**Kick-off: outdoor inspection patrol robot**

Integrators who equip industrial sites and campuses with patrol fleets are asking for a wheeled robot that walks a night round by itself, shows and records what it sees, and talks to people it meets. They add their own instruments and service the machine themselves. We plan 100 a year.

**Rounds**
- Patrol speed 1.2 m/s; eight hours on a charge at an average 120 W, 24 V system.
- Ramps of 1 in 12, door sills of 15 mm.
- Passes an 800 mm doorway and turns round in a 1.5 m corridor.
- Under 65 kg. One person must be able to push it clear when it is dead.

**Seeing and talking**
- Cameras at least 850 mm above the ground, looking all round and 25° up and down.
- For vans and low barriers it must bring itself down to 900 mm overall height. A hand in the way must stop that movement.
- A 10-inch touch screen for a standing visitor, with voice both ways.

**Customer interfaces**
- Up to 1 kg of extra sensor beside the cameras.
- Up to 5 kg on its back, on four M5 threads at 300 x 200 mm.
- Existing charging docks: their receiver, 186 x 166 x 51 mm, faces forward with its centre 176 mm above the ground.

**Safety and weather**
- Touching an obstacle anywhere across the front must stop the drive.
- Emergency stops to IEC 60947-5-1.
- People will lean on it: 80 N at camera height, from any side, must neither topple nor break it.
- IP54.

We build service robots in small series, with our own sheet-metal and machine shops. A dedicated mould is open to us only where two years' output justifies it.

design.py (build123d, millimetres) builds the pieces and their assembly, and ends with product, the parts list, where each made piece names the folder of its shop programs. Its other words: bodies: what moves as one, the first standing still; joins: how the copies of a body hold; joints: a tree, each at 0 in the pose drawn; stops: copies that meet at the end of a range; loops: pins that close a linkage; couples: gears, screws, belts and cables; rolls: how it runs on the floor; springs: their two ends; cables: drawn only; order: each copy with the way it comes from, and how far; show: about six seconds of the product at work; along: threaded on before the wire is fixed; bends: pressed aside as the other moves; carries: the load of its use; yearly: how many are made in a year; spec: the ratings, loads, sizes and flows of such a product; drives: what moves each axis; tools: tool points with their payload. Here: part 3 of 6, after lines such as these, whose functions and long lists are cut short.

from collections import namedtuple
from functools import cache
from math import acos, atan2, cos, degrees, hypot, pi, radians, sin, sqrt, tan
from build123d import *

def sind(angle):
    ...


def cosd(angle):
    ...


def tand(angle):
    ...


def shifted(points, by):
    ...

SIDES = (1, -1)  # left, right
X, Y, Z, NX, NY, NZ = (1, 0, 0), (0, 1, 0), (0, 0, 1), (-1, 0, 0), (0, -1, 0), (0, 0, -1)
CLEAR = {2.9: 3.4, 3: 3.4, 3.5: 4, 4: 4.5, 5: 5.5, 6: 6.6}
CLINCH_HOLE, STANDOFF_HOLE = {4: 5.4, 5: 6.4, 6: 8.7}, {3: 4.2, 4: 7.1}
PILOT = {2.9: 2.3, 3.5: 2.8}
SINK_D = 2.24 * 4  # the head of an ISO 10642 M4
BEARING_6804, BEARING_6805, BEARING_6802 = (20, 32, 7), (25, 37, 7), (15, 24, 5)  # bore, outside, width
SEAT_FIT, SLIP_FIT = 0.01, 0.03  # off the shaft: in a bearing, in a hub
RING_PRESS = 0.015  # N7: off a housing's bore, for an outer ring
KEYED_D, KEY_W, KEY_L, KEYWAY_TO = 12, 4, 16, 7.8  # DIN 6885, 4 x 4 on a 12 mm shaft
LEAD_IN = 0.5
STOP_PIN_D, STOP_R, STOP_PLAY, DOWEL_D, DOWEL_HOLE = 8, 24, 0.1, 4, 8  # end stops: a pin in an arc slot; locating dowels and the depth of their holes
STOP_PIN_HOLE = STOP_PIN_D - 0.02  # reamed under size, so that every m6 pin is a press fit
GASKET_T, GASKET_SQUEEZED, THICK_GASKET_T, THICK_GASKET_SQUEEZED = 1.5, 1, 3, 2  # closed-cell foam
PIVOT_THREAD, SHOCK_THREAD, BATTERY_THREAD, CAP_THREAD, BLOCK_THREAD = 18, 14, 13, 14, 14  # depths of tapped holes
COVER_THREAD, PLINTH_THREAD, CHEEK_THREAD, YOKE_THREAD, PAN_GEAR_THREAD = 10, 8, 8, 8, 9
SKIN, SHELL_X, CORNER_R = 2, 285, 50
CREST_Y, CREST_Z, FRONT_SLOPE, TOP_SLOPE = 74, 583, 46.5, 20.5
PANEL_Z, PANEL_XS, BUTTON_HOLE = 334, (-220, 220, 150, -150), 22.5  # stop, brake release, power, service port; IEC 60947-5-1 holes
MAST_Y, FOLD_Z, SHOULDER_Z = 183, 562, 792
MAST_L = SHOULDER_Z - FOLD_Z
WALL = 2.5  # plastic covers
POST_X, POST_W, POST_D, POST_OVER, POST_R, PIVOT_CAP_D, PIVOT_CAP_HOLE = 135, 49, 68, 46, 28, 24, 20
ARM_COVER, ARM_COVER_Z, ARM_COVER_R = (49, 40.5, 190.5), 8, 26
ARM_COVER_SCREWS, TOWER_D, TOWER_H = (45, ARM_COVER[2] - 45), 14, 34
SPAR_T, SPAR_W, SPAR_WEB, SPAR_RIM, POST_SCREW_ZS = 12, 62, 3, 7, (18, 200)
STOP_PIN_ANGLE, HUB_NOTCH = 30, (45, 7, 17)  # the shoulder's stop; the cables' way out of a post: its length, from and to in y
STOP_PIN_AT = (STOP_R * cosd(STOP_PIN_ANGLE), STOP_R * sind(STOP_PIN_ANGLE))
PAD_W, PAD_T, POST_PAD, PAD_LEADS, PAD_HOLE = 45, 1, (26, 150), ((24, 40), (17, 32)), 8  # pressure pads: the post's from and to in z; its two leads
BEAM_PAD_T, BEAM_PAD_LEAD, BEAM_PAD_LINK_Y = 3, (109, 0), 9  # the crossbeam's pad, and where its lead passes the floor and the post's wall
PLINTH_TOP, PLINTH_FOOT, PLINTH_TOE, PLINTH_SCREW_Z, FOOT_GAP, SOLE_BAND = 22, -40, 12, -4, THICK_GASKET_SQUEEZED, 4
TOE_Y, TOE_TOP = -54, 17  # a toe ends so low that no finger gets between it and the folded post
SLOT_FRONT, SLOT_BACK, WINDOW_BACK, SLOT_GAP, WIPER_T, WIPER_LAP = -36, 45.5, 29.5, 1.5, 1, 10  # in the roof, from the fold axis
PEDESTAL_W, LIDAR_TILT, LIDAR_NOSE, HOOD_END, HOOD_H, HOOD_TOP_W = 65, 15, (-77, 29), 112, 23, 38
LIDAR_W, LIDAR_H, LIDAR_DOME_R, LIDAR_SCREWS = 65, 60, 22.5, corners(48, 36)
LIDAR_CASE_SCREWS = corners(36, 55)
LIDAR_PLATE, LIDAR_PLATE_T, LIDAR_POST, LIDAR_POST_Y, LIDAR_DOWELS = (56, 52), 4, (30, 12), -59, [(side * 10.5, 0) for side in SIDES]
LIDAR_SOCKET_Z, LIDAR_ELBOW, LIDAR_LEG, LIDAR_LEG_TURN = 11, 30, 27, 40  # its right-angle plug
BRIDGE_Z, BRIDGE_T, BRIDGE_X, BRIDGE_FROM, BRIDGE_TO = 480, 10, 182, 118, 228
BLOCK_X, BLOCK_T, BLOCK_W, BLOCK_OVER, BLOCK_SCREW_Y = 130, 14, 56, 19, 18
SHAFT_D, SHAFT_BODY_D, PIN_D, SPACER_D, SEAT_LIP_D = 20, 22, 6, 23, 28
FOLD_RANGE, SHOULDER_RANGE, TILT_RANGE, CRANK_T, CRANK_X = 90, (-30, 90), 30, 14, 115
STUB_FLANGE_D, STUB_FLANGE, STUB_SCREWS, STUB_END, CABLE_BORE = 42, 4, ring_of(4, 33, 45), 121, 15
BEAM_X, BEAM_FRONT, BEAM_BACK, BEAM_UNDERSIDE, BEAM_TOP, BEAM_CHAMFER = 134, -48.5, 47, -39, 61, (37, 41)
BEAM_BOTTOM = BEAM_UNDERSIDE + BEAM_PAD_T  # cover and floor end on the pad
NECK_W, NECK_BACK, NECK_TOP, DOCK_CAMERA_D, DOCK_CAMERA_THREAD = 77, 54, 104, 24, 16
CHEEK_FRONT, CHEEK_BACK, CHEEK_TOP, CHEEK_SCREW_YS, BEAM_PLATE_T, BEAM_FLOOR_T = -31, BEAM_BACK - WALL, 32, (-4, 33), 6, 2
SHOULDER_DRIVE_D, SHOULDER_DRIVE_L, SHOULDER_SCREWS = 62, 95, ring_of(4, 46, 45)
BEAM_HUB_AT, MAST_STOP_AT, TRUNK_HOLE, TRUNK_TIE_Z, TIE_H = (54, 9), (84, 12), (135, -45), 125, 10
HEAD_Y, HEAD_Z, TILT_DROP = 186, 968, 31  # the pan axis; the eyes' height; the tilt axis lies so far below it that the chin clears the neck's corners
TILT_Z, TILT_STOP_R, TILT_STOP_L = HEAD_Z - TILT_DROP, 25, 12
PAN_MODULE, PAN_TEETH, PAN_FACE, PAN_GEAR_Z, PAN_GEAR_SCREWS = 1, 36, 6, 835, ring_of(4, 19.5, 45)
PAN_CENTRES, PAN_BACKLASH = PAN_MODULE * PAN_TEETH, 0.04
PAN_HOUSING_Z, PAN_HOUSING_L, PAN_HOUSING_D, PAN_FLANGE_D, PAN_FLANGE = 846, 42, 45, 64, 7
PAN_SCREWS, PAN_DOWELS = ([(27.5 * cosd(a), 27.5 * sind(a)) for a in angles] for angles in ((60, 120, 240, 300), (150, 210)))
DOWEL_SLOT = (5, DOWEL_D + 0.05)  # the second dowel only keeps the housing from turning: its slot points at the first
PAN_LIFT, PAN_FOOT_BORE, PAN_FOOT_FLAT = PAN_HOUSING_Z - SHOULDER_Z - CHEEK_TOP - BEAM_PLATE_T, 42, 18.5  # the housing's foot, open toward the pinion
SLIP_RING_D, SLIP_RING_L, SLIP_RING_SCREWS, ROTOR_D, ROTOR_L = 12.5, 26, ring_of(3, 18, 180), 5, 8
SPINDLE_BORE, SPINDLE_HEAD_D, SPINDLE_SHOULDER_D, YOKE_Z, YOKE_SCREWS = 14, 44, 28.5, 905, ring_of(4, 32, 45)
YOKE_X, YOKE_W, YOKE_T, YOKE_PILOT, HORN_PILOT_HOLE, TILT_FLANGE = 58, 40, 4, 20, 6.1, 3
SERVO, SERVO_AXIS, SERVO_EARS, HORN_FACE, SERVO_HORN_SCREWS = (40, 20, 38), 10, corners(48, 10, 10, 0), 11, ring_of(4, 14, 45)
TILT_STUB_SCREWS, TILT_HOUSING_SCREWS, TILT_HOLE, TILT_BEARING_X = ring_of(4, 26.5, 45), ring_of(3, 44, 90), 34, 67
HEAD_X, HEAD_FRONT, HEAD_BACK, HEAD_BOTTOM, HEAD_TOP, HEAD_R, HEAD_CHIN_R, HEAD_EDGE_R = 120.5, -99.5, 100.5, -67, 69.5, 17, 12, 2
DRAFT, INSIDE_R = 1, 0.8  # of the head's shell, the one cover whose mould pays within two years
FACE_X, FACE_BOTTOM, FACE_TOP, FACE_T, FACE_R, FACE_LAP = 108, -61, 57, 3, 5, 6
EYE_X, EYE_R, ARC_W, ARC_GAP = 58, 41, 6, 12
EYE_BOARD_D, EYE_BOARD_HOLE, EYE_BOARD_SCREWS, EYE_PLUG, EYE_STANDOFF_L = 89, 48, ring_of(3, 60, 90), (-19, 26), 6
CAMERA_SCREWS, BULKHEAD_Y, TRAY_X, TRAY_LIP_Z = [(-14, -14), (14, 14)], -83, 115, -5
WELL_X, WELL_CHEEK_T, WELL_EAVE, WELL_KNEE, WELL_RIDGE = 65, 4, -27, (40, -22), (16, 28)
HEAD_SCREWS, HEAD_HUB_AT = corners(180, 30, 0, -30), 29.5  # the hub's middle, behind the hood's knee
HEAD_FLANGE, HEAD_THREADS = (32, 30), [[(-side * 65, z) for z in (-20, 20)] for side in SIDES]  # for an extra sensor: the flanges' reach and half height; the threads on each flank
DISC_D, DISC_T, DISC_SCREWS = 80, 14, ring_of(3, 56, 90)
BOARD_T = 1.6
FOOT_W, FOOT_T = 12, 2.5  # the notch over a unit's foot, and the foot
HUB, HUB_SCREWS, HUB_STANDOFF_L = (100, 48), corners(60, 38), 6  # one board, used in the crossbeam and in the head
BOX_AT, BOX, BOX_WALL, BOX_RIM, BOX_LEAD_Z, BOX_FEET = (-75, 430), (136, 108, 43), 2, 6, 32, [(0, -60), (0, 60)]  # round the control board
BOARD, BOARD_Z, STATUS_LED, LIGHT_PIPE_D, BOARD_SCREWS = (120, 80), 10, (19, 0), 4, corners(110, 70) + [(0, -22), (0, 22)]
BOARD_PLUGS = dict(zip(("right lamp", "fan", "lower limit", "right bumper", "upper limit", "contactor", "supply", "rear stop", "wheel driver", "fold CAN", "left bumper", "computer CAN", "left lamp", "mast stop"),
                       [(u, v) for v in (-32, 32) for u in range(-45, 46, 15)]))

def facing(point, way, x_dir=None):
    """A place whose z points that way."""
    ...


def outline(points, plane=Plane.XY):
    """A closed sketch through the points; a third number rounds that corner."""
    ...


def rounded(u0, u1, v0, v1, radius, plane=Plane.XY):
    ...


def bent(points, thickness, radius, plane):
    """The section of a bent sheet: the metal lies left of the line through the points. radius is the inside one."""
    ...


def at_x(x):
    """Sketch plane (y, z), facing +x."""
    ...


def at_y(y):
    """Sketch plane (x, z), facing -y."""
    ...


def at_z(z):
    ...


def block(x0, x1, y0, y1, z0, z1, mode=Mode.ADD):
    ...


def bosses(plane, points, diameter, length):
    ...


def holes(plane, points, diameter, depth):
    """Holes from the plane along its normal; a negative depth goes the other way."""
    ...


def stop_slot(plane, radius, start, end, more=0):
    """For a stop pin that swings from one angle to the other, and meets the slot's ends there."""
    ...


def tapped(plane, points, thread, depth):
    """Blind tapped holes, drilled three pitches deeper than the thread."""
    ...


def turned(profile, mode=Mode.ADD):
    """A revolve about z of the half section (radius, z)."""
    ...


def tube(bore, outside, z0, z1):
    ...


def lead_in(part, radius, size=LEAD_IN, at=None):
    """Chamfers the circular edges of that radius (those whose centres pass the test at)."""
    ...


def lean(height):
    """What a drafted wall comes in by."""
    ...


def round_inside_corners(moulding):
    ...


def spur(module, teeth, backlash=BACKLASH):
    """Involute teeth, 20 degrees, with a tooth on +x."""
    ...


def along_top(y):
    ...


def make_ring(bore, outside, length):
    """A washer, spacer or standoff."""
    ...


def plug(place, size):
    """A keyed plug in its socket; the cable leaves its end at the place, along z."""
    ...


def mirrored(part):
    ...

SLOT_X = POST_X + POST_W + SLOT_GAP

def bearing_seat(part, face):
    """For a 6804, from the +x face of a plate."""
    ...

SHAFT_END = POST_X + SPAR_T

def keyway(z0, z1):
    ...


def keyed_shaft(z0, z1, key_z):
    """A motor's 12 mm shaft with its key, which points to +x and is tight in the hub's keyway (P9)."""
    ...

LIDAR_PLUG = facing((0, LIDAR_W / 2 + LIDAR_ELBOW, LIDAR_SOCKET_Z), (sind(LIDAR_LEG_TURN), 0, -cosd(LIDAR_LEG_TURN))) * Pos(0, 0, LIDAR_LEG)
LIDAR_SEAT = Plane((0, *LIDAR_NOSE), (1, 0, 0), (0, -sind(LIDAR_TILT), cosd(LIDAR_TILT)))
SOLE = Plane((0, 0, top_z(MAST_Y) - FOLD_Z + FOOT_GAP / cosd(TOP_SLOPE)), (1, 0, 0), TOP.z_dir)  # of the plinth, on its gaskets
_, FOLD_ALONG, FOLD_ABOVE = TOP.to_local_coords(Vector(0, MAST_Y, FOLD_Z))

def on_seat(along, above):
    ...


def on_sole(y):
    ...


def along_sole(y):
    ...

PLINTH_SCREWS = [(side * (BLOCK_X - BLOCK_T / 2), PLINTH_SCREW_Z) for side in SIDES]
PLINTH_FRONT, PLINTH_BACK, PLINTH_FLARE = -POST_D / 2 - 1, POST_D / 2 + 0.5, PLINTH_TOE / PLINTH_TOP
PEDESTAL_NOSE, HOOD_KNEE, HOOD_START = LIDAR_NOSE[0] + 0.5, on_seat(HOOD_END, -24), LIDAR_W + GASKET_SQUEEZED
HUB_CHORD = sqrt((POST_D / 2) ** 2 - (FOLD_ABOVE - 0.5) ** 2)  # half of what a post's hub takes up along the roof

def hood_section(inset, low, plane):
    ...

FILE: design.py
def plinth_form(inset):
    """Bar, pedestal and hood, so far inside the skin."""
    low, seat, top, nose = PLINTH_FOOT, -GASKET_SQUEEZED - inset, PLINTH_TOP - inset, PEDESTAL_NOSE + inset
    knee, nose_top = on_seat(HOOD_END - inset, -24), LIDAR_NOSE[1] + (nose - LIDAR_NOSE[0]) * tand(LIDAR_TILT) + seat / cosd(LIDAR_TILT)
    with BuildPart(mode=Mode.PRIVATE) as form:
        side = [(nose, low), (knee[0], low), knee, on_seat(HOOD_END - inset, HOOD_H), on_seat(HOOD_START - inset, HOOD_H), on_seat(HOOD_START - inset, seat), (nose, nose_top)]
        extrude(outline(side, Plane.YZ), amount=PEDESTAL_W, both=True)
        extrude(hood_section(inset, -2 * HOOD_END, Plane(LIDAR_SEAT.origin, X, -LIDAR_SEAT.y_dir)), amount=2 * HOOD_END, both=True, mode=Mode.INTERSECT)
        bar = [(PLINTH_FRONT - PLINTH_FLARE * (PLINTH_TOP - low) + inset * 1.15, low), (PLINTH_BACK - inset, low), (PLINTH_BACK - inset, top), (PLINTH_FRONT + inset * 0.6, top)]
        extrude(outline(bar, Plane.YZ), amount=BEAM_X - inset, both=True)
        split(bisect_by=SOLE.offset(-inset), keep=Keep.TOP)
    return form.part


def front_band(plane):
    """The plinth's sole along pedestal, bar and toes; y = 0 lies under the fold axis."""
    foot = (PLINTH_FRONT - PLINTH_FLARE * (PLINTH_TOP - SOLE.origin.Z)) / (1 + PLINTH_FLARE * tand(TOP_SLOPE))
    nose, bar, toe, half, end = along_sole(PEDESTAL_NOSE), along_sole(foot), along_sole(TOE_Y), PEDESTAL_W / 2, POST_X + POST_W - 0.3
    hub = -(FOLD_ABOVE - FOOT_GAP) * tand(TOP_SLOPE) - HUB_CHORD
    outer = [(half, nose), (half, bar), (BEAM_X, bar), (BEAM_X, toe), (end, toe), (end, hub)]
    inner = [(BEAM_X - SOLE_BAND, hub), (BEAM_X - SOLE_BAND, bar + SOLE_BAND), (half - SOLE_BAND, bar + SOLE_BAND), (half - SOLE_BAND, nose + SOLE_BAND)]
    return outline(outer + inner + [(-x, y) for x, y in (outer + inner)[::-1]], plane)


def heel_band(plane):
    return outline([(x, along_sole(y)) for x, y in ((-BEAM_X, PLINTH_BACK - WALL), (BEAM_X, PLINTH_BACK - WALL), (BEAM_X, HOOD_KNEE[0]), (-BEAM_X, HOOD_KNEE[0]))], plane)


def straddle(radius, foot, length):
    """Slots for a shaft along x, in end walls that go down over it."""
    flare = radius + (radius - foot) * tand(3)
    extrude(outline([(-flare, foot), (flare, foot), (radius, radius, radius), (-radius, radius, radius)], Plane.YZ), amount=length, both=True, mode=Mode.SUBTRACT)


@cache
def make_plinth():
    """Covers the cross shaft. The posts' toes, the lidar's pedestal and the hood over its plug are part of it."""
    with BuildPart() as plinth:
        add(plinth_form(0))
        add(plinth_form(WALL), mode=Mode.SUBTRACT)
        with BuildPart():
            extrude(front_band(SOLE), amount=WALL)
            add(plinth_form(0), mode=Mode.INTERSECT)
        extrude(heel_band(SOLE), amount=WALL)
        for side in SIDES:
            extrude(outline([on_sole(TOE_Y), on_sole(PLINTH_FRONT), (PLINTH_FRONT, TOE_TOP)], at_x(side * (BEAM_X - 0.5))), amount=POST_X + POST_W - BEAM_X + 0.5, dir=(side, 0, 0))
        bosses(at_y(PLINTH_BACK - WALL), PLINTH_SCREWS, 10, PLINTH_BACK - WALL - BLOCK_W / 2)
        holes(at_y(BLOCK_W / 2), PLINTH_SCREWS, CLEAR[4], -10)
        straddle(SPACER_D / 2 + 1, PLINTH_FOOT, BEAM_X)
        half = PEDESTAL_W / 2 - SOLE_BAND
        extrude(outline([(-half, SOLE_BAND + 1, 2), (half, SOLE_BAND + 1, 2), (half, HOOD_START), (-half, HOOD_START)], LIDAR_SEAT), amount=-2 * WALL, mode=Mode.SUBTRACT)
    return plinth.part


@cache
def make_plinth_gasket():
    """Keeps the roof's run-off out of the mast's window; its ends wipe the posts' hubs."""
    with BuildPart() as gasket:
        extrude(front_band(Plane.XY), amount=THICK_GASKET_T)
    return gasket.part


@cache
def make_heel_gasket():
    with BuildPart() as gasket:
        extrude(heel_band(Plane.XY), amount=THICK_GASKET_T)
    return gasket.part


@cache
def make_end_seal():
    """On the plinth's end, drawn in (y, z); the post's hub turns against it."""
    half = POST_D / 2
    with BuildPart() as seal:
        with BuildSketch():
            Circle(half - 0.5)
            Polygon(on_sole(-half), on_sole(half), (half, PLINTH_TOP), (-half, PLINTH_TOP), align=None, mode=Mode.INTERSECT)
            with Locations((0, -half / 2)):
                SlotCenterToCenter(half, SPACER_D + 5, rotation=90, mode=Mode.SUBTRACT)
        extrude(amount=GASKET_T)
    return seal.part


@cache
def make_hub_wiper():
    """A flap on the roof that closes a post's slot against its hub, and bends down under the folded post."""
    flank, hub, heel = POST_X + POST_W - 0.2, FOLD_ALONG + HUB_CHORD, along_top(MAST_Y + HOOD_KNEE[0] + 1)
    front, back, outer, inner = FOLD_ALONG - POST_D / 2, along_top(MAST_Y + SLOT_BACK) + WIPER_LAP, SLOT_X + WIPER_LAP, POST_X - SLOT_GAP - WIPER_LAP
    with BuildPart() as wiper:
        extrude(outline([(flank, front), (outer, front, 4), (outer, back, 4), (inner, back, 4), (inner, heel), (BEAM_X + 0.2, heel), (BEAM_X + 0.2, hub), (flank, hub)]), amount=WIPER_T / 2, both=True)
    return wiper.part


@cache
def make_lidar_gasket():
    """On the pedestal's rim; y = 0 is the lidar's nose."""
    outer, inner = PEDESTAL_W / 2, PEDESTAL_W / 2 - SOLE_BAND
    with BuildPart() as gasket:
        half = [(outer, 1), (outer, HOOD_START - GASKET_T), (inner, HOOD_START - GASKET_T), (inner, SOLE_BAND + 1)]
        extrude(outline(half + [(-x, y) for x, y in half[::-1]]), amount=GASKET_T)
    return gasket.part


@cache
def make_hood_gasket():
    """Between the hood's mouth and the lidar's back."""
    with BuildPart() as gasket:
        extrude(hood_section(0, -GASKET_SQUEEZED, Plane.XY), amount=GASKET_T)
        extrude(hood_section(SOLE_BAND, -2 * GASKET_SQUEEZED, Plane.XY), amount=GASKET_T, mode=Mode.SUBTRACT)
    return gasket.part


@cache
def make_lidar_plate():
    """The lidar's seat; it takes the lidar's heat down the post into the bridge."""
    with BuildPart() as plate:
        with BuildSketch():
            RectangleRounded(*LIDAR_PLATE, 2)
        extrude(amount=-LIDAR_PLATE_T)
        holes(Plane.XY, LIDAR_SCREWS, CLEAR[3], -LIDAR_PLATE_T)
    return plate.part


LIDAR_POST_L = FOLD_Z - BRIDGE_Z + LIDAR_NOSE[1] + (LIDAR_POST_Y - LIDAR_NOSE[0]) * tand(LIDAR_TILT) - LIDAR_PLATE_T / cosd(LIDAR_TILT)


@cache
def make_lidar_post():
    """About its foot, which is dowelled to the bridge: the lidar keeps its calibration when the plinth has been off."""
    with BuildPart() as post:
        Box(*LIDAR_POST, LIDAR_POST_L + 10, align=(Align.CENTER, Align.CENTER, Align.MIN))
        split(bisect_by=Plane((0, 0, LIDAR_POST_L), z_dir=LIDAR_SEAT.z_dir), keep=Keep.BOTTOM)
        tapped(Plane.XY, [(0, 0)], 6, BLOCK_THREAD)
        holes(Plane.XY, LIDAR_DOWELS, DOWEL_D, DOWEL_HOLE)
    return post.part


@cache
def make_lidar_body():
    half, top = LIDAR_W / 2, 26
    with BuildPart() as lidar:
        extrude(outline([(-half, 0), (half, 0), (half, top, 11), (-half, top, 11)], Plane.XZ), amount=half, both=True)
        with Locations((0, 0, 17)):
            with GridLocations(LIDAR_W, 7.2, 2, 8):
                Box(11, 4, 26, mode=Mode.SUBTRACT)
        turned([(0, top - 2), (27, top - 2), (27, top + 3), (24, top + 7), (0, top + 7)])
        bosses(at_y(half), [(0, LIDAR_SOCKET_Z)], 15, -LIDAR_ELBOW - 8)  # M12, A-coded, with its right-angle plug
        bosses(Plane(LIDAR_PLUG), [(0, 0)], 13, -LIDAR_LEG)
        holes(Plane.XY, LIDAR_SCREWS, 3, 6)
        holes(at_z(top), LIDAR_CASE_SCREWS, 5, -2)  # its case's screws, sunk in the top
        bosses(at_z(top - 2), LIDAR_CASE_SCREWS, 3.8, 1.2)
    return lidar.part


@cache
def make_lidar_dome():
    with BuildPart() as dome:
        turned([(0, 33), (LIDAR_DOME_R, 33), (LIDAR_DOME_R, LIDAR_H, LIDAR_DOME_R), (0, LIDAR_H)])
    return dome.part


# ======== Posts: about the fold axis, x outward from the inner face


@cache
def make_spar():
    """Either edge takes the shell's screws, so one piece serves both sides."""
    half, top = SPAR_W / 2, MAST_L + POST_OVER - WALL - 0.5
    with BuildPart() as spar:
        extrude(outline([(-half, -half, half), (half, -half, half), (half, top, POST_R - 3), (-half, top, POST_R - 3)], Plane.YZ), amount=SPAR_T)
        extrude(rounded(SPAR_RIM - half, half - SPAR_RIM, POST_SCREW_ZS[0] + 12, POST_SCREW_ZS[1] - 8, 9, at_x(SPAR_T)), amount=SPAR_WEB - SPAR_T, mode=Mode.SUBTRACT)
        holes(Plane.YZ, [(0, 0)], SHAFT_D, SPAR_T)
        holes(Plane.YZ, [(0, MAST_L)], SPACER_D, SPAR_T)
        lead_in(spar, SHAFT_D / 2)
        lead_in(spar, SPACER_D / 2)
        holes(Plane.YZ, shifted(STUB_SCREWS, (0, MAST_L)), 4, SPAR_T)
        holes(Plane.YZ, shifted([STOP_PIN_AT], (0, MAST_L)), STOP_PIN_HOLE, SPAR_T)
        holes(at_y(half), [(SPAR_T / 2, 0)], PIN_D, SPAR_W)
        for way in SIDES:
            tapped(at_y(way * half), [(SPAR_T / 2, z) for z in POST_SCREW_ZS], 4, way * COVER_THREAD)
    return spar.part


TOWERS = [(0, ARM_COVER_Z + z) for z in ARM_COVER_SCREWS]
BEAM_PAD_LINK_Z = 2 * ARM_COVER_Z + ARM_COVER[2] - PAD_LEADS[1][1]  # level with the arm cover's upper hole


def post_outline(inset, plane):
    half, top = POST_D / 2 - inset, MAST_L + POST_OVER - inset
    return outline([(-half, -half, half), (half, -half, half), (half, top, POST_R - inset), (-half, top, POST_R - inset)], plane)


@cache
def make_post_shell_left():
    """Open toward the spar; two hollow towers carry the arm cover. Its foot is a round hub, which fills its slot at every angle"""
    wall, (length, start, end) = (POST_D - SPAR_W) / 2, HUB_NOTCH
    with BuildPart() as shell:
        extrude(post_outline(0, Plane.YZ), amount=POST_W)
        bosses(at_x(POST_W), TOWERS, TOWER_D, TOWER_H)
        extrude(post_outline(wall - 0.2, Plane((0, -0.2, 0), Y, X)), amount=POST_W - WALL, mode=Mode.SUBTRACT)
        holes(at_x(POST_W - WALL), TOWERS, TOWER_D - 4, TOWER_H)
        holes(at_x(POST_W + TOWER_H), TOWERS, CLEAR[3.5], -WALL)
        holes(at_x(POST_W), [(0, MAST_L)], PIVOT_CAP_HOLE, -WALL)
        extrude(rounded(-length, length, start, end, 3), amount=-POST_D, mode=Mode.SUBTRACT)  # it stays under the roof
        holes(at_y(POST_D / 2), PAD_LEADS, PAD_HOLE, 2 * wall)
        holes(at_x(POST_W), [(0, PAD_LEADS[1][1]), (BEAM_PAD_LINK_Y, BEAM_PAD_LINK_Z)], PAD_HOLE, -WALL)
        with Locations(*[Plane((SPAR_T / 2, POST_D / 2, z), z_dir=Y) for z in POST_SCREW_ZS]):
            CounterSinkHole(CLEAR[4] / 2, SINK_D / 2, 2 * wall, 90)
    return shell.part


@cache
def make_post_shell_right():
    return mirrored(make_post_shell_left())


def arm_cover_outline(inset):
    out, height = ARM_COVER[0] - inset, ARM_COVER[2] - inset
    return outline([(0, inset), (out, inset, ARM_COVER_R - inset), (out, height, ARM_COVER_R - inset), (0, height)], Plane.XZ)


COVER_PAD_LEAD = (ARM_COVER[0] / 2, PAD_LEADS[1][1] - ARM_COVER_Z)


@cache
def make_arm_cover():
    """About the foot of its open side. Its ends are alike: the right one is the left one upside down."""
    floor, half, screws, (x, z) = ARM_COVER[0] - WALL, ARM_COVER[1] / 2, [(0, z) for z in ARM_COVER_SCREWS], COVER_PAD_LEAD
    with BuildPart() as cover:
        extrude(arm_cover_outline(0), amount=half, both=True)
        extrude(arm_cover_outline(WALL), amount=half - WALL, both=True, mode=Mode.SUBTRACT)
        bosses(at_x(floor), screws, 7.5, TOWER_H - floor)
        holes(at_x(TOWER_H), screws, PILOT[3.5], floor - TOWER_H)
        holes(at_y(half), [(x, z), (x, ARM_COVER[2] - z)], PAD_HOLE, WALL)  # behind its pad
    return cover.part

@cache
def make_pressure_pad(length, corner):
    """On the backs of posts and arm covers, which fold down toward the roof: 15 N on one stops the fold and turns it back."""
    with BuildPart() as pad:
        extrude(outline([(0, -length / 2, 2), (PAD_W, -length / 2, corner), (PAD_W, length / 2, corner), (0, length / 2, 2)], Plane.XZ), amount=-PAD_T)
    return pad.part


@cache
def make_pivot_cap():
    """A snap-in blanking plug."""
    r = PIVOT_CAP_HOLE / 2 - 0.1
    with BuildPart() as cap:
        turned([(0, 0), (0, 1.2), (PIVOT_CAP_D / 2, 1.2, 0.8), (PIVOT_CAP_D / 2, 0), (r, 0), (r, -WALL - 0.1), (r + 0.5, -WALL - 0.1), (r - 0.3, -7), (r - 1.1, -7), (r - 1.1, 0)])
        with Locations((0, 0, -4.5)):
            with PolarLocations(r, 6):
                Box(5, 2, 8, mode=Mode.SUBTRACT)
    return cap.part


def stub(diameter):
    """z = 0 is the spar's outer face."""
    shoulder, end, journal = BLOCK_X - SHAFT_END, STUB_END - SHAFT_END, (SHAFT_D - SEAT_FIT) / 2
    pilot, bore = (SPACER_D - SLIP_FIT) / 2, diameter / 2
    turned([(bore + LEAD_IN, end), (journal - LEAD_IN, end), (journal, end + LEAD_IN), (journal, shoulder), (pilot, shoulder), (pilot, 0), (STUB_FLANGE_D / 2, 0), (STUB_FLANGE_D / 2, STUB_FLANGE),
            (bore + 1, STUB_FLANGE), (bore, STUB_FLANGE - 1), (bore, end + LEAD_IN)])
    holes(Plane.XY, STUB_SCREWS, CLEAR[4], STUB_FLANGE)


@cache
def make_shoulder_stub():
    """The right one, keyed to the drive."""
    with BuildPart() as keyed:
        stub(KEYED_D)
        keyway(STUB_END - SHAFT_END, STUB_FLANGE)
    return keyed.part


@cache
def make_cable_stub():
    """The left one: its smooth, lined bore passes the trunk cables."""
    with BuildPart() as hollow:
        stub(CABLE_BORE)
    return hollow.part


# ======== Crossbeam: about the middle of the shoulder axis

CHEEK_BOTTOM = BEAM_BOTTOM + BEAM_FLOOR_T
CHEEK_SCREWS = [(side * (BLOCK_X - BLOCK_T / 2), y) for side in SIDES for y in CHEEK_SCREW_YS]
PAN_Y = HEAD_Y - MAST_Y


@cache
def plain_cheek():
    """Its outer face is x = 0."""
    with BuildPart() as cheek:
        extrude(outline([(CHEEK_FRONT, CHEEK_BOTTOM, 2), (CHEEK_BACK, CHEEK_BOTTOM, 2), (CHEEK_BACK, 6), (CHEEK_BACK - 1, CHEEK_TOP, 2), (CHEEK_FRONT, CHEEK_TOP, 2)], Plane.YZ), amount=-BLOCK_T)
        bearing_seat(cheek, 0)
        tapped(at_z(CHEEK_TOP), [(-BLOCK_T / 2, y) for y in CHEEK_SCREW_YS], 4, -CHEEK_THREAD)
        tapped(at_z(CHEEK_BOTTOM), [(-BLOCK_T / 2, y) for y in CHEEK_SCREW_YS], 4, CHEEK_THREAD)
        tapped(at_y(CHEEK_BACK), [(-BLOCK_T / 2, 0)], 4, COVER_THREAD)
    return cheek.part


SHOULDER_SWEEP = [STOP_PIN_ANGLE - angle for angle in SHOULDER_RANGE[::-1]]


@cache
def make_cheek_left():
    """The spar's pin runs in its slot, which ends the shoulder's swing."""
    with BuildPart() as cheek:
        add(plain_cheek())
        extrude(stop_slot(Plane.YZ, STOP_R, *SHOULDER_SWEEP), amount=-BLOCK_T, mode=Mode.SUBTRACT)
    return cheek.part


@cache
def make_cheek_right():
    """It also carries the shoulder drive."""
    with BuildPart() as cheek:
        add(mirrored(plain_cheek()))
        holes(Plane.YZ, SHOULDER_SCREWS, CLEAR[4], BLOCK_T)
        holes(Plane.YZ, SHOULDER_SCREWS, 8, 5)
    return cheek.part


def servo_window(gap):
    start = PAN_CENTRES - SERVO_AXIS
    return rounded(start - gap, start + SERVO[0] + gap, PAN_Y - SERVO[1] / 2 - gap, PAN_Y + SERVO[1] / 2 + gap, 1.5 + gap)


@cache
def make_beam_plate(gap=SLIP_FIT):
    """z = 0 is its underside. The servo's close window and the housing's dowels fix the pan gears' centres."""
    with BuildPart() as plate:
        extrude(rounded(-BLOCK_X, BLOCK_X, -26, CHEEK_BACK - 2.5, 3), amount=BEAM_PLATE_T)
        holes(Plane.XY, CHEEK_SCREWS, CLEAR[4], BEAM_PLATE_T)
        holes(Plane.XY, [(0, PAN_Y)], SLIP_RING_D + 0.1, BEAM_PLATE_T)
        extrude(servo_window(gap), amount=BEAM_PLATE_T, mode=Mode.SUBTRACT)
        holes(Plane.XY, shifted(SERVO_EARS, (PAN_CENTRES, PAN_Y)) + shifted(SLIP_RING_SCREWS, (0, PAN_Y)), 3, BEAM_PLATE_T)
        holes(Plane.XY, shifted(PAN_SCREWS, (0, PAN_Y)), 4, BEAM_PLATE_T)
        holes(Plane.XY, shifted(PAN_DOWELS, (0, PAN_Y)), DOWEL_D, BEAM_PLATE_T)
        for x0, x1 in ((-108, -36), (82, 108)):
            extrude(rounded(x0, x1, -14, 30, 8), amount=BEAM_PLATE_T, mode=Mode.SUBTRACT)
    return plate.part


def beam_footprint(inset):
    half = [(BEAM_X - inset, BEAM_FRONT + inset, 1), (BEAM_X - inset, BEAM_BACK - inset, 1), (NECK_W / 2 - inset, BEAM_BACK - inset, 1), (NECK_W / 2 - inset, NECK_BACK - inset, 1)]
    return outline(half + [(-x, y, r) for x, y, r in half[::-1]])


@cache
def make_beam_floor():
    """It carries the hub; the leads are long enough to let it down 30 mm, which opens on all the plugs."""
    with BuildPart() as floor:
        extrude(beam_footprint(WALL + 0.4), amount=BEAM_FLOOR_T)
        holes(Plane.XY, CHEEK_SCREWS, CLEAR[4], BEAM_FLOOR_T)
        holes(Plane.XY, shifted(HUB_SCREWS, BEAM_HUB_AT), STANDOFF_HOLE[3], BEAM_FLOOR_T)
        holes(Plane.XY, [BEAM_PAD_LEAD], PAD_HOLE, BEAM_FLOOR_T)
    return floor.part


@cache
def make_beam_pad():
    """The crossbeam's whole underside, which comes down toward the deck as the mast folds: 15 N on it stops the fold and turns it back. The floor's screws lie sunk in it."""
    with BuildPart() as pad:
        extrude(beam_footprint(0), amount=-BEAM_PAD_T)
        holes(Plane.XY, CHEEK_SCREWS, 9, -BEAM_PAD_T)
    return pad.part


BEAM_COVER_SCREWS = [(side * (BLOCK_X - BLOCK_T / 2), 0) for side in SIDES]


def beam_form(inset):
    (run, rise), front = BEAM_CHAMFER, BEAM_FRONT + inset

    def plan(half, back):
        return outline([(inset - half, front), (half - inset, front), (half - inset, back - inset), (inset - half, back - inset)], at_z(BEAM_BOTTOM))

    with BuildPart(mode=Mode.PRIVATE) as form:
        extrude(plan(BEAM_X, BEAM_BACK), amount=BEAM_TOP - BEAM_BOTTOM - inset)
        split(bisect_by=Plane((0, BEAM_FRONT + run + 0.5, BEAM_TOP), X, (0, -rise, run)).offset(-inset), keep=Keep.BOTTOM)
        extrude(plan(NECK_W / 2, NECK_BACK), amount=NECK_TOP - BEAM_BOTTOM - inset)
    return form.part


@cache
def make_beam_cover():
    """Crossbeam and neck in one, open below."""
    with BuildPart() as cover:
        add(beam_form(0))
        add(beam_form(WALL), mode=Mode.SUBTRACT)
        holes(at_z(NECK_TOP), [(0, PAN_Y)], SPINDLE_HEAD_D + 1.5, -WALL)
        straddle(SPACER_D / 2 + 1, BEAM_BOTTOM, BEAM_X)
        extrude(stop_slot(at_x(BEAM_X), STOP_R, *SHOULDER_SWEEP, more=0.9), amount=-WALL, mode=Mode.SUBTRACT)
        holes(at_y(BEAM_FRONT), [(0, 0)], DOCK_CAMERA_THREAD + 0.5, -WALL)
        holes(at_y(BEAM_BACK), BEAM_COVER_SCREWS, CLEAR[4], WALL)
        holes(at_y(BEAM_BACK), [MAST_STOP_AT], BUTTON_HOLE, WALL)
    return cover.part


SHOULDER_PLUG = facing((-12, -12, -SHOULDER_DRIVE_L - 6), NZ, X)


@cache
def make_shoulder_case():
    """Gearhead, motor, brake and encoder behind the mounting face z = 0."""
    r = SHOULDER_DRIVE_D / 2
    with BuildPart() as case:
        turned([(7.55, 2), ((SEAT_LIP_D - SLIP_FIT) / 2, 2), ((SEAT_LIP_D - SLIP_FIT) / 2, 0), (r, 0), (r, -46), (r - 2, -46), (r - 2, -78), (r - 4, -78), (r - 4, -SHOULDER_DRIVE_L, 2), (0, -SHOULDER_DRIVE_L), (0, -22), (18, -22), (18, -12), (7.55, -12)])
        holes(Plane.XY, SHOULDER_SCREWS, 4, -10)
        plug(SHOULDER_PLUG, 12)
    return case.part


@cache
def make_shoulder_output():
    """The last planet carrier, with its shaft."""
    with BuildPart() as output:
        keyed_shaft(3, 27, 16)
        turned([(0, -21.9), (17.5, -21.9), (17.5, -12.1), (7.5, -12.1), (7.5, 3), (0, 3)])
    return output.part


@cache
def make_dock_camera():
    with BuildPart() as camera:
        turned([(0, -24), (DOCK_CAMERA_THREAD / 2, -24), (DOCK_CAMERA_THREAD / 2, 0), (DOCK_CAMERA_D / 2, 0), (DOCK_CAMERA_D / 2, 1.5, 1), (0, 1.5)])
    return camera.part


def plug_size(unit):
    return min(20, (unit.size[0] - 2 * FOOT_W * unit.feet) / max(unit.plugs))


def unit_plugs(unit):
    """The front row, then the back row, each toward +x."""
    size, (_, width, height) = plug_size(unit), unit.size
    return [facing(((k - (count - 1) / 2) * size, way * (width + size) / 2, min(10, height / 2)), (0, way, 0), (-way, 0, 0)) for way, count in zip((-1, 1), unit.plugs) for k in range(count)]


def make_unit(unit):
    """A sealed electronic unit on z = 0: with feet in its corners, or tapped M4 from below."""
    length, width, height = unit.size
    with BuildPart() as box:
        with BuildSketch():
            RectangleRounded(length, width, 3)
        extrude(amount=height)
        if unit.fins:
            with Locations((0, 0, height)):
                with GridLocations(8, 1, unit.fins, 1):
                    Box(5, width, height / 2, mode=Mode.SUBTRACT)
        if unit.feet:
            with Locations(*[(u, v, FOOT_T) for u, v in unit.screws]):
                Box(FOOT_W, FOOT_W, height, align=(Align.CENTER, Align.CENTER, Align.MIN), mode=Mode.SUBTRACT)
        holes(Plane.XY, unit.screws, CLEAR[4] if unit.feet else 4, 8)
        for place in unit_plugs(unit):
            plug(place, plug_size(unit))
    return box.part


SERVO_PLUG = facing((5, SERVO[1] / 2 + 4, -26), Y, NX)


@cache
def make_servo_case():
    """z = 0 is the face of its ears; the case reaches to +x."""
    length, width, height = SERVO
    with BuildPart() as case:
        extrude(rounded(-SERVO_AXIS, length - SERVO_AXIS, -width / 2, width / 2, 1.5, at_z(6)), amount=-height)
        extrude(rounded(-SERVO_AXIS - 7.5, length - SERVO_AXIS + 7.5, -width / 2 + 1, width / 2 - 1, 1.5), amount=-2.5)
        holes(Plane.XY, SERVO_EARS, CLEAR[3], -2.5)
        holes(at_z(6), [(0, 0)], 6.05, -10)
        holes(at_z(-0.9), [(0, 0)], 15, -3.2)
        plug(SERVO_PLUG, 8)
    return case.part


@cache
def make_servo_horn():
    with BuildPart() as horn:
        turned([(0, -4), (7, -4), (7, -1), (3, -1), (3, 6.3), (9.8, 6.3), (9.8, HORN_FACE), (2.98, HORN_FACE), (2.98, HORN_FACE + 2), (0, HORN_FACE + 2)])
        holes(at_z(HORN_FACE), SERVO_HORN_SCREWS, 3, -4.7)
    return horn.part


# ======== Pan: about its axis


@cache
def make_pan_housing():
    """z = 0 is the mouth of the lower seat. Its foot stands round the gear, dowelled to the beam plate."""
    _, outside, width = BEARING_6805
    seat, body, top, flange = (outside - RING_PRESS) / 2, PAN_HOUSING_D / 2, PAN_HOUSING_L, PAN_FLANGE_D / 2
    with BuildPart() as housing:
        turned([(seat + LEAD_IN, 0), (PAN_FOOT_BORE / 2, 0), (PAN_FOOT_BORE / 2, -PAN_LIFT), (flange, -PAN_LIFT), (flange, PAN_FLANGE), (body, PAN_FLANGE), (body, top - LEAD_IN), (body - LEAD_IN, top),
                (seat + LEAD_IN, top), (seat, top - LEAD_IN), (seat, top - width), (seat - 2, top - width), (seat - 2, width), (seat, width), (seat, LEAD_IN)])
        block(PAN_FOOT_FLAT, flange, -flange, flange, -PAN_LIFT, 0, Mode.SUBTRACT)
        holes(at_z(-PAN_LIFT), PAN_SCREWS, CLEAR[4], PAN_LIFT + PAN_FLANGE)
        holes(at_z(-PAN_LIFT), PAN_DOWELS[:1], DOWEL_D, DOWEL_HOLE)
        with BuildSketch(at_z(-PAN_LIFT)):
            with Locations(PAN_DOWELS[1]):
                SlotOverall(*DOWEL_SLOT, rotation=90)
        extrude(amount=DOWEL_HOLE, mode=Mode.SUBTRACT)
    return housing.part


@cache
def make_slip_ring_body():
    """A capsule; z = 0 is the face of its flange, under the beam plate."""
    with BuildPart() as body:
        turned([(0, -2.5), (12, -2.5), (12, 0), (SLIP_RING_D / 2, 0), (SLIP_RING_D / 2, SLIP_RING_L), (ROTOR_D / 2 + 0.03, SLIP_RING_L), (ROTOR_D / 2 + 0.03, 22), (4.5, 22), (4.5, 2), (0, 2)])
        holes(Plane.XY, SLIP_RING_SCREWS, CLEAR[3], -2.5)
    return body.part


@cache
def make_slip_ring_rotor():
    with BuildPart() as rotor:
        turned([(0, 2.1), (4.45, 2.1), (4.45, 21.9), (ROTOR_D / 2, 21.9), (ROTOR_D / 2, SLIP_RING_L + ROTOR_L, 0.5), (0, SLIP_RING_L + ROTOR_L)])
    return rotor.part


def make_pan_sleeve():
    """Between the inner rings."""
    return make_ring(BEARING_6805[0] + 0.1, SPINDLE_SHOULDER_D, PAN_HOUSING_L - 2 * BEARING_6805[2])


@cache
def make_pan_spindle():
    """z = 0 is the mouth of the housing's lower seat; hollow for the head's cable, which it leads through the yoke."""
    journal, bore, top = (BEARING_6805[0] - SEAT_FIT) / 2, SPINDLE_BORE / 2, YOKE_Z - PAN_HOUSING_Z
    pilot, head, shoulder, end, mouth = (YOKE_PILOT - 0.2) / 2, SPINDLE_HEAD_D / 2, SPINDLE_SHOULDER_D / 2, -2.5, top + YOKE_T + 2
    with BuildPart() as spindle:
        turned([(bore, end), (journal - LEAD_IN, end), (journal, end + LEAD_IN), (journal, PAN_HOUSING_L), (shoulder, PAN_HOUSING_L), (shoulder, PAN_HOUSING_L + 2), (head, PAN_HOUSING_L + 2), (head, top - LEAD_IN), (head - LEAD_IN, top),
                (pilot, top), (pilot, mouth - LEAD_IN), (pilot - LEAD_IN, mouth), (bore + 1.5, mouth), (bore, mouth - 1.5)])
        tapped(at_z(top), YOKE_SCREWS, 4, -YOKE_THREAD)
        tapped(at_z(end), PAN_GEAR_SCREWS, 3, PAN_GEAR_THREAD)
    return spindle.part


@cache
def make_pan_gear():
    """Its collar centres on the spindle, clear of its end, and clamps the inner rings."""
    collar = PAN_HOUSING_Z - PAN_GEAR_Z
    with BuildPart() as gear:
        extrude(spur(PAN_MODULE, PAN_TEETH, PAN_BACKLASH), amount=PAN_FACE)
        bosses(at_z(PAN_FACE), [(0, 0)], SPINDLE_SHOULDER_D, collar - PAN_FACE)
        holes(at_z(collar), [(0, 0)], BEARING_6805[0], -3)
        holes(Plane.XY, [(0, 0)], SPINDLE_BORE, collar)
        holes(Plane.XY, PAN_GEAR_SCREWS, CLEAR[3], collar)
    return gear.part


@cache
def make_pan_pinion():
    with BuildPart() as pinion:
        extrude(spur(PAN_MODULE, PAN_TEETH, PAN_BACKLASH), amount=PAN_FACE)
        holes(Plane.XY, [(0, 0)], 6, PAN_FACE)
        lead_in(pinion, 3, 0.3)
        holes(Plane.XY, SERVO_HORN_SCREWS, CLEAR[3], PAN_FACE)
    return pinion.part


@cache
def make_v_ring():
    """It is stretched over the spindle; its lip runs on the neck, at z = 0."""
    r = 0.97 * SPINDLE_HEAD_D / 2
    with BuildPart() as seal:
        turned([(r, 2.5), (r + 3.5, -0.2), (r + 4.5, 0.3), (r + 2, 3), (r + 4.5, 3), (r + 4.5, 7), (r, 7)])
    return seal.part


# ======== Head: the yoke about the tilt axis, the rest about the pan axis at the eyes' height

TILT_PAD_X, TILT_STUB_END = WELL_X + WELL_CHEEK_T, TILT_BEARING_X + BEARING_6802[2] + 1 - YOKE_X


@cache
def make_yoke():
    """Its right arm reaches up to carry the tilt stop."""
    foot, half, top = YOKE_Z - TILT_Z, YOKE_W / 2, TILT_STOP_R + 8
    with BuildPart() as yoke:
        extrude(bent([(-YOKE_X, top), (-YOKE_X, foot), (YOKE_X, foot), (YOKE_X, half)], YOKE_T, 5, Plane.XZ), amount=half, both=True)
        with BuildPart(mode=Mode.INTERSECT):
            extrude(outline([(-half, foot - 1), (half, foot - 1), (half, half, half), (-half, half, half)], Plane.YZ), amount=YOKE_X)
            extrude(outline([(-half, foot - 1), (half, foot - 1), (half, 0, half), (7, top, 8), (-7, top, 8), (-half, 0, half)], Plane.YZ), amount=-YOKE_X)
        holes(at_z(foot), [(0, 0)], YOKE_PILOT, YOKE_T)
        holes(at_z(foot), YOKE_SCREWS, CLEAR[4], YOKE_T)
        holes(at_x(YOKE_X), [(0, 0)], YOKE_PILOT, -YOKE_T)
        holes(at_x(YOKE_X), TILT_STUB_SCREWS, 3, -YOKE_T)
        holes(at_x(-YOKE_X), [(0, 0)], HORN_PILOT_HOLE, YOKE_T)
        holes(at_x(-YOKE_X), SERVO_HORN_SCREWS, CLEAR[3], YOKE_T)
        holes(at_x(-YOKE_X), [(0, TILT_STOP_R)], CLINCH_HOLE[4], YOKE_T)
    return yoke.part


@cache
def make_tilt_stub():
    """z = 0 is the yoke's outer face. The servo locates the head sideways, so the bearing floats on this journal."""
    journal, pilot, shoulder, end = (BEARING_6802[0] - SEAT_FIT) / 2, (YOKE_PILOT - 0.2) / 2, TILT_BEARING_X - YOKE_X - 1, TILT_STUB_END
    with BuildPart() as stub:
        turned([(6, -YOKE_T - 2), (pilot - LEAD_IN, -YOKE_T - 2), (pilot, LEAD_IN - YOKE_T - 2), (pilot, 0), (16.5, 0), (16.5, TILT_FLANGE), (8.8, TILT_FLANGE), (8.8, shoulder), (journal, shoulder), (journal, end - LEAD_IN), (journal - LEAD_IN, end), (5.5, end), (5, end - LEAD_IN), (5, -YOKE_T - 1)])
        holes(Plane.XY, TILT_STUB_SCREWS, CLEAR[3], TILT_FLANGE)
    return stub.part


@cache
def make_tilt_housing():
    """z = 0 is the face of its flange on the well's cheek."""
    seat, spigot, floor = (BEARING_6802[1] - RING_PRESS) / 2, (TILT_HOLE - 0.4) / 2, TILT_BEARING_X - TILT_PAD_X
    with BuildPart() as housing:
        turned([(10.5, floor - 2), (spigot - LEAD_IN, floor - 2), (spigot, floor - 1.5), (spigot, 0), (26, 0), (26, TILT_FLANGE), (seat + LEAD_IN, TILT_FLANGE), (seat, TILT_FLANGE - LEAD_IN), (seat, floor), (10.5, floor)])
        holes(Plane.XY, TILT_HOUSING_SCREWS, CLEAR[3], TILT_FLANGE)
    return housing.part


EYE_SPOTS = [(side * EYE_X, 0) for side in SIDES]
CHIN_Z, TRAY_TOP, TILT_AXIS = HEAD_BOTTOM + HEAD_CHIN_R, FACE_BOTTOM + SKIN, (0, -TILT_DROP)
HEAD_FACE = Plane((0, HEAD_FRONT + lean(-CHIN_Z), 0), X, (0, -cosd(DRAFT), sind(DRAFT)))
HEAD_REAR = Plane((0, HEAD_BACK - lean(-CHIN_Z), 0), NX, (0, cosd(DRAFT), sind(DRAFT)))
HEAD_FLANKS = [Plane((side * (HEAD_X - lean(-CHIN_Z)), 0, 0), (0, side, 0), (side * cosd(DRAFT), 0, sind(DRAFT))) for side in SIDES]
TRAY_REAR = HEAD_REAR.offset(-WALL)
WELL_FRONT, WELL_BACK = BULKHEAD_Y + SKIN, TRAY_REAR.origin.Y - SKIN + lean(-WELL_EAVE) - 0.1


@cache
def make_head_tray():
    """The bulkhead that carries cameras and eye boards, and two floors with rear lips. Yoke and neck swing between them."""
    top, rear = HEAD_TOP - WALL - 0.5, lambda z: (TRAY_REAR.origin.Y - lean(z), z)
    bulkhead = at_y(BULKHEAD_Y)
    with BuildPart() as tray:
        extrude(bent([(BULKHEAD_Y, top), (BULKHEAD_Y, FACE_BOTTOM), rear(FACE_BOTTOM), rear(TRAY_LIP_Z)], SKIN, SKIN, Plane.YZ), amount=TRAY_X, both=True)
        fillet(tray.edges().filter_by(Axis.Y).group_by(Axis.Z)[-1], HEAD_R - WALL)
        block(-WELL_X, WELL_X, HEAD_FRONT, 0, FACE_BOTTOM, WELL_EAVE, Mode.SUBTRACT)
        block(-WELL_X, WELL_X, 0, HEAD_BACK, FACE_BOTTOM, top, Mode.SUBTRACT)
        for eye in EYE_SPOTS:
            u, v = shifted([EYE_PLUG], eye)[0]
            holes(bulkhead, [eye], 17, -SKIN)
            holes(bulkhead, shifted(EYE_BOARD_SCREWS, eye), STANDOFF_HOLE[3], -SKIN)
            holes(bulkhead, shifted(CAMERA_SCREWS, eye), CLEAR[3], -SKIN)
            extrude(rounded(u - 7, u + 7, v - 6, v + 6, 2, bulkhead), amount=-SKIN, mode=Mode.SUBTRACT)
        holes(HEAD_REAR, HEAD_SCREWS, CLINCH_HOLE[4], -2 * WALL)
        (reach, half), flank, edge = HEAD_FLANGE, HEAD_FLANKS[0], -WALL - 0.5
        for side in SIDES:  # relief for the flanges' bends
            block(side * (TRAY_X - 8), side * (TRAY_X + 1), BULKHEAD_Y - 1, WELL_FRONT + 1, -half - SKIN, half + SKIN, Mode.SUBTRACT)
        with BuildPart(mode=Mode.PRIVATE) as flanges:  # they lie on the head shell's flanks and carry an extra sensor
            extrude(bent([(edge - 12, BULKHEAD_Y), (edge, BULKHEAD_Y), (edge, BULKHEAD_Y + reach)], SKIN, SKIN, Plane(flank.origin, flank.z_dir, flank.y_dir)), amount=half, both=True)
            holes(flank, HEAD_THREADS[0], CLINCH_HOLE[4], -2 * WALL - SKIN)
            mirror(about=Plane.YZ)
        add(flanges.part)
    return tray.part


def well_line(more):
    (knee_y, knee_z), (ridge_y, ridge_z) = WELL_KNEE, WELL_RIDGE
    half = [(knee_y + 0.7 * more, knee_z + more), (ridge_y + 0.7 * more, ridge_z + more)]
    return [(WELL_FRONT + 0.3, WELL_EAVE + more), *[(-y, z) for y, z in half], *half[::-1], (WELL_BACK - 0.3, WELL_EAVE + more)]


HOOD_EDGE = (WELL_BACK + SKIN - 0.3, WELL_EAVE)
HOOD_SHELF = Plane((0, *WELL_KNEE), X, (0, WELL_KNEE[1] - HOOD_EDGE[1], HOOD_EDGE[0] - WELL_KNEE[0]))  # the underside of its rear flat


@cache
def make_well_hood():
    """The head's hub stands on its rear flat."""
    with BuildPart() as hood:
        extrude(bent([*well_line(0)[:-1], HOOD_EDGE], SKIN, SKIN, Plane.YZ), amount=WELL_X, both=True)
        holes(HOOD_SHELF, shifted(HUB_SCREWS, (0, HEAD_HUB_AT)), STANDOFF_HOLE[3], SKIN)
    return hood.part


def well_cheek():
    """Drawn in (y, z) of the head."""
    top = [(y, z, 3) for y, z in well_line(SKIN + 1.5)]
    extrude(outline([(top[0][0], TRAY_TOP, 2 * SKIN), *top, (top[-1][0], TRAY_TOP, 2 * SKIN)]), amount=WELL_CHEEK_T)


@cache
def make_bearing_cheek():
    with BuildPart() as cheek:
        well_cheek()
        holes(Plane.XY, [TILT_AXIS], TILT_HOLE, WELL_CHEEK_T)
        holes(Plane.XY, shifted(TILT_HOUSING_SCREWS, TILT_AXIS), 3, WELL_CHEEK_T)
    return cheek.part


@cache
def make_servo_cheek():
    """The yoke's stop runs in its slot."""
    axis = Plane((*TILT_AXIS, 0), X, Z)
    with BuildPart() as cheek:
        well_cheek()
        extrude(rounded(-SERVO_AXIS - 0.4, SERVO[0] - SERVO_AXIS + 0.4, -SERVO[1] / 2 - 0.4, SERVO[1] / 2 + 0.4, 1, axis), amount=WELL_CHEEK_T, mode=Mode.SUBTRACT)
        extrude(stop_slot(axis, TILT_STOP_R, 90 - TILT_RANGE, 90 + TILT_RANGE), amount=WELL_CHEEK_T, mode=Mode.SUBTRACT)
        holes(axis, SERVO_EARS, 3, WELL_CHEEK_T)
    return cheek.part


def head_section(half, bottom, top, radius, plane):
    """Seen from the front, with drafted sides; half is half the width at the chin."""
    x = lambda z: half - lean(z - CHIN_Z)
    return outline([(-x(bottom), bottom), (x(bottom), bottom), (x(top), top, radius), (-x(top), top, radius)], plane)


def head_side(inset, bottom, top, *radius):
    return outline([(HEAD_FRONT + inset + lean(bottom - CHIN_Z), bottom, *radius), (HEAD_BACK - inset - lean(bottom - CHIN_Z), bottom, *radius),
                    (HEAD_BACK - inset - lean(top - CHIN_Z), top), (HEAD_FRONT + inset + lean(top - CHIN_Z), top)], Plane.YZ)


def head_form():
    with BuildPart(mode=Mode.PRIVATE) as form:
        extrude(head_section(HEAD_X, HEAD_BOTTOM - 1, HEAD_TOP, HEAD_R, Plane.XZ), amount=HEAD_BACK + 5, both=True)
        extrude(head_side(0, HEAD_BOTTOM, HEAD_TOP + 1, HEAD_CHIN_R), amount=HEAD_X + 5, both=True, mode=Mode.INTERSECT)
        along = form.edges().filter_by(Axis.X).filter_by(lambda e: e.center().Z < 0) + form.edges().filter_by(Axis.Y).filter_by(lambda e: e.center().Z > 0)
        fillet([e for e in form.edges() if e not in along], HEAD_EDGE_R)
    return form.part


@cache
def head_shell_as_moulded():
    flank = HEAD_X - WALL - 0.5
    with BuildPart(mode=Mode.PRIVATE) as room:
        extrude(head_section(flank, HEAD_BOTTOM - 2, HEAD_TOP - WALL, HEAD_R - WALL, Plane.XZ), amount=HEAD_BACK + 5, both=True)
        with BuildPart(mode=Mode.INTERSECT):
            extrude(head_side(WALL, HEAD_BOTTOM - 1, HEAD_TOP), amount=HEAD_X, both=True)
            block(-HEAD_X, HEAD_X, HEAD_FRONT, HEAD_BACK, HEAD_BOTTOM - 1, FACE_BOTTOM)
    with BuildPart() as shell:
        add(head_form())
        add(room.part, mode=Mode.SUBTRACT)
        extrude(head_section(FACE_X, HEAD_BOTTOM, FACE_TOP, FACE_R, at_y(0)), amount=-HEAD_FRONT, mode=Mode.SUBTRACT)
        round_inside_corners(shell)
    return shell.part


@cache
def make_head_shell():
    """A hood with a rim round the face."""
    with BuildPart() as shell:
        add(head_shell_as_moulded())
        for flank in HEAD_FLANKS:
            holes(flank, DISC_SCREWS, CLEAR[2.9], -WALL - 1)
        for flank, threads in zip(HEAD_FLANKS, HEAD_THREADS):
            holes(flank, threads, CLEAR[4], -WALL - 1)
        holes(HEAD_REAR, HEAD_SCREWS, CLEAR[4], -WALL - 1)
    return shell.part


@cache
def make_side_disc():
    with BuildPart() as disc:
        r = DISC_D / 2
        turned([(r - WALL, 0), (r, 0), (r, DISC_T, 4), (0, DISC_T), (0, DISC_T - WALL), (r - WALL, DISC_T - WALL, 1.5)])
        bosses(Plane.XY, DISC_SCREWS, 7, DISC_T - WALL)
        holes(Plane.XY, DISC_SCREWS, PILOT[2.9], 9)
    return disc.part


def eye_arc(width, plane=Plane.XY):
    with BuildSketch(plane) as arc:
        SlotArc(Edge.make_circle(EYE_R, start_angle=ARC_GAP, end_angle=180 - ARC_GAP), width)
    return arc.sketch


ARC_PLACES = [Pos(*spot) * Rot(0, 0, turn) for spot in EYE_SPOTS for turn in (0, 180)]


@cache
def make_faceplate():
    """Clear, and bonded behind the rim. Its back is blacked but for a window before each lens; the arcs are set in black adhesive, which keeps their light out of the sheet."""
    with BuildPart() as plate:
        extrude(head_section(FACE_X + FACE_LAP, FACE_BOTTOM, FACE_TOP + FACE_LAP, FACE_R + FACE_LAP, Plane.XY), amount=FACE_T)  # flat down to its lower edge
        for place in ARC_PLACES:
            extrude(eye_arc(ARC_W + 0.3, Plane(place)), amount=FACE_T, mode=Mode.SUBTRACT)
    return plate.part


@cache
def make_light_arc():
    with BuildPart() as arc:
        extrude(eye_arc(ARC_W), amount=FACE_T)
    return arc.part


@cache
def make_eye_board():
    with BuildPart() as board:
        tube(EYE_BOARD_HOLE, EYE_BOARD_D, 0, BOARD_T)
        holes(Plane.XY, EYE_BOARD_SCREWS, 3.2, BOARD_T)
    return board.part


CAMERA_PLUG = facing((0, 8, -27), NZ, X)


@cache
def make_camera():
    """A 38 mm board camera in its case, with an M12 lens; z = 0 is the case's front."""
    with BuildPart() as camera:
        extrude(rounded(-19, 19, -19, 19, 2), amount=-22)
        turned([(0, 0), (8, 0), (8, 7.5), (6, 7.5), (5, 6.8), (0, 7.2)])
        holes(Plane.XY, CAMERA_SCREWS, 3, -8)
        plug(CAMERA_PLUG, 10)
    return camera.part


# ======== Electronics


@cache
def make_control_board():
    with BuildPart() as board:
        with BuildSketch():
            Rectangle(*BOARD)
        extrude(amount=BOARD_T)
        holes(Plane.XY, BOARD_SCREWS, 3.2, BOARD_T)
    return board.part


@cache
def make_hub():
    with BuildPart() as board:
        with BuildSketch():
            Rectangle(*HUB)
        extrude(amount=BOARD_T)
        holes(Plane.XY, HUB_SCREWS, 3.2, BOARD_T)
    return board.part


def box_outline(inset, radius, plane=Plane.XY):
    return rounded(inset - BOX[0] / 2, BOX[0] / 2 - inset, inset - BOX[1] / 2, BOX[1] / 2 - inset, radius, plane)


def entry_notch(width, plane):
    """Round below a lead, and open up to the box's rim."""
    half, top = width / 2, BOX[2] - BOX_LEAD_Z
    return outline([(-half, -half, half), (half, -half, half), (half, top), (-half, top)], plane)


BOX_ENTRIES = {name: facing((u, v / abs(v) * (BOX[1] / 2 - BOX_WALL), BOX_LEAD_Z), (0, v, 0), (-v, 0, 0)) for name, (u, v) in BOARD_PLUGS.items()}
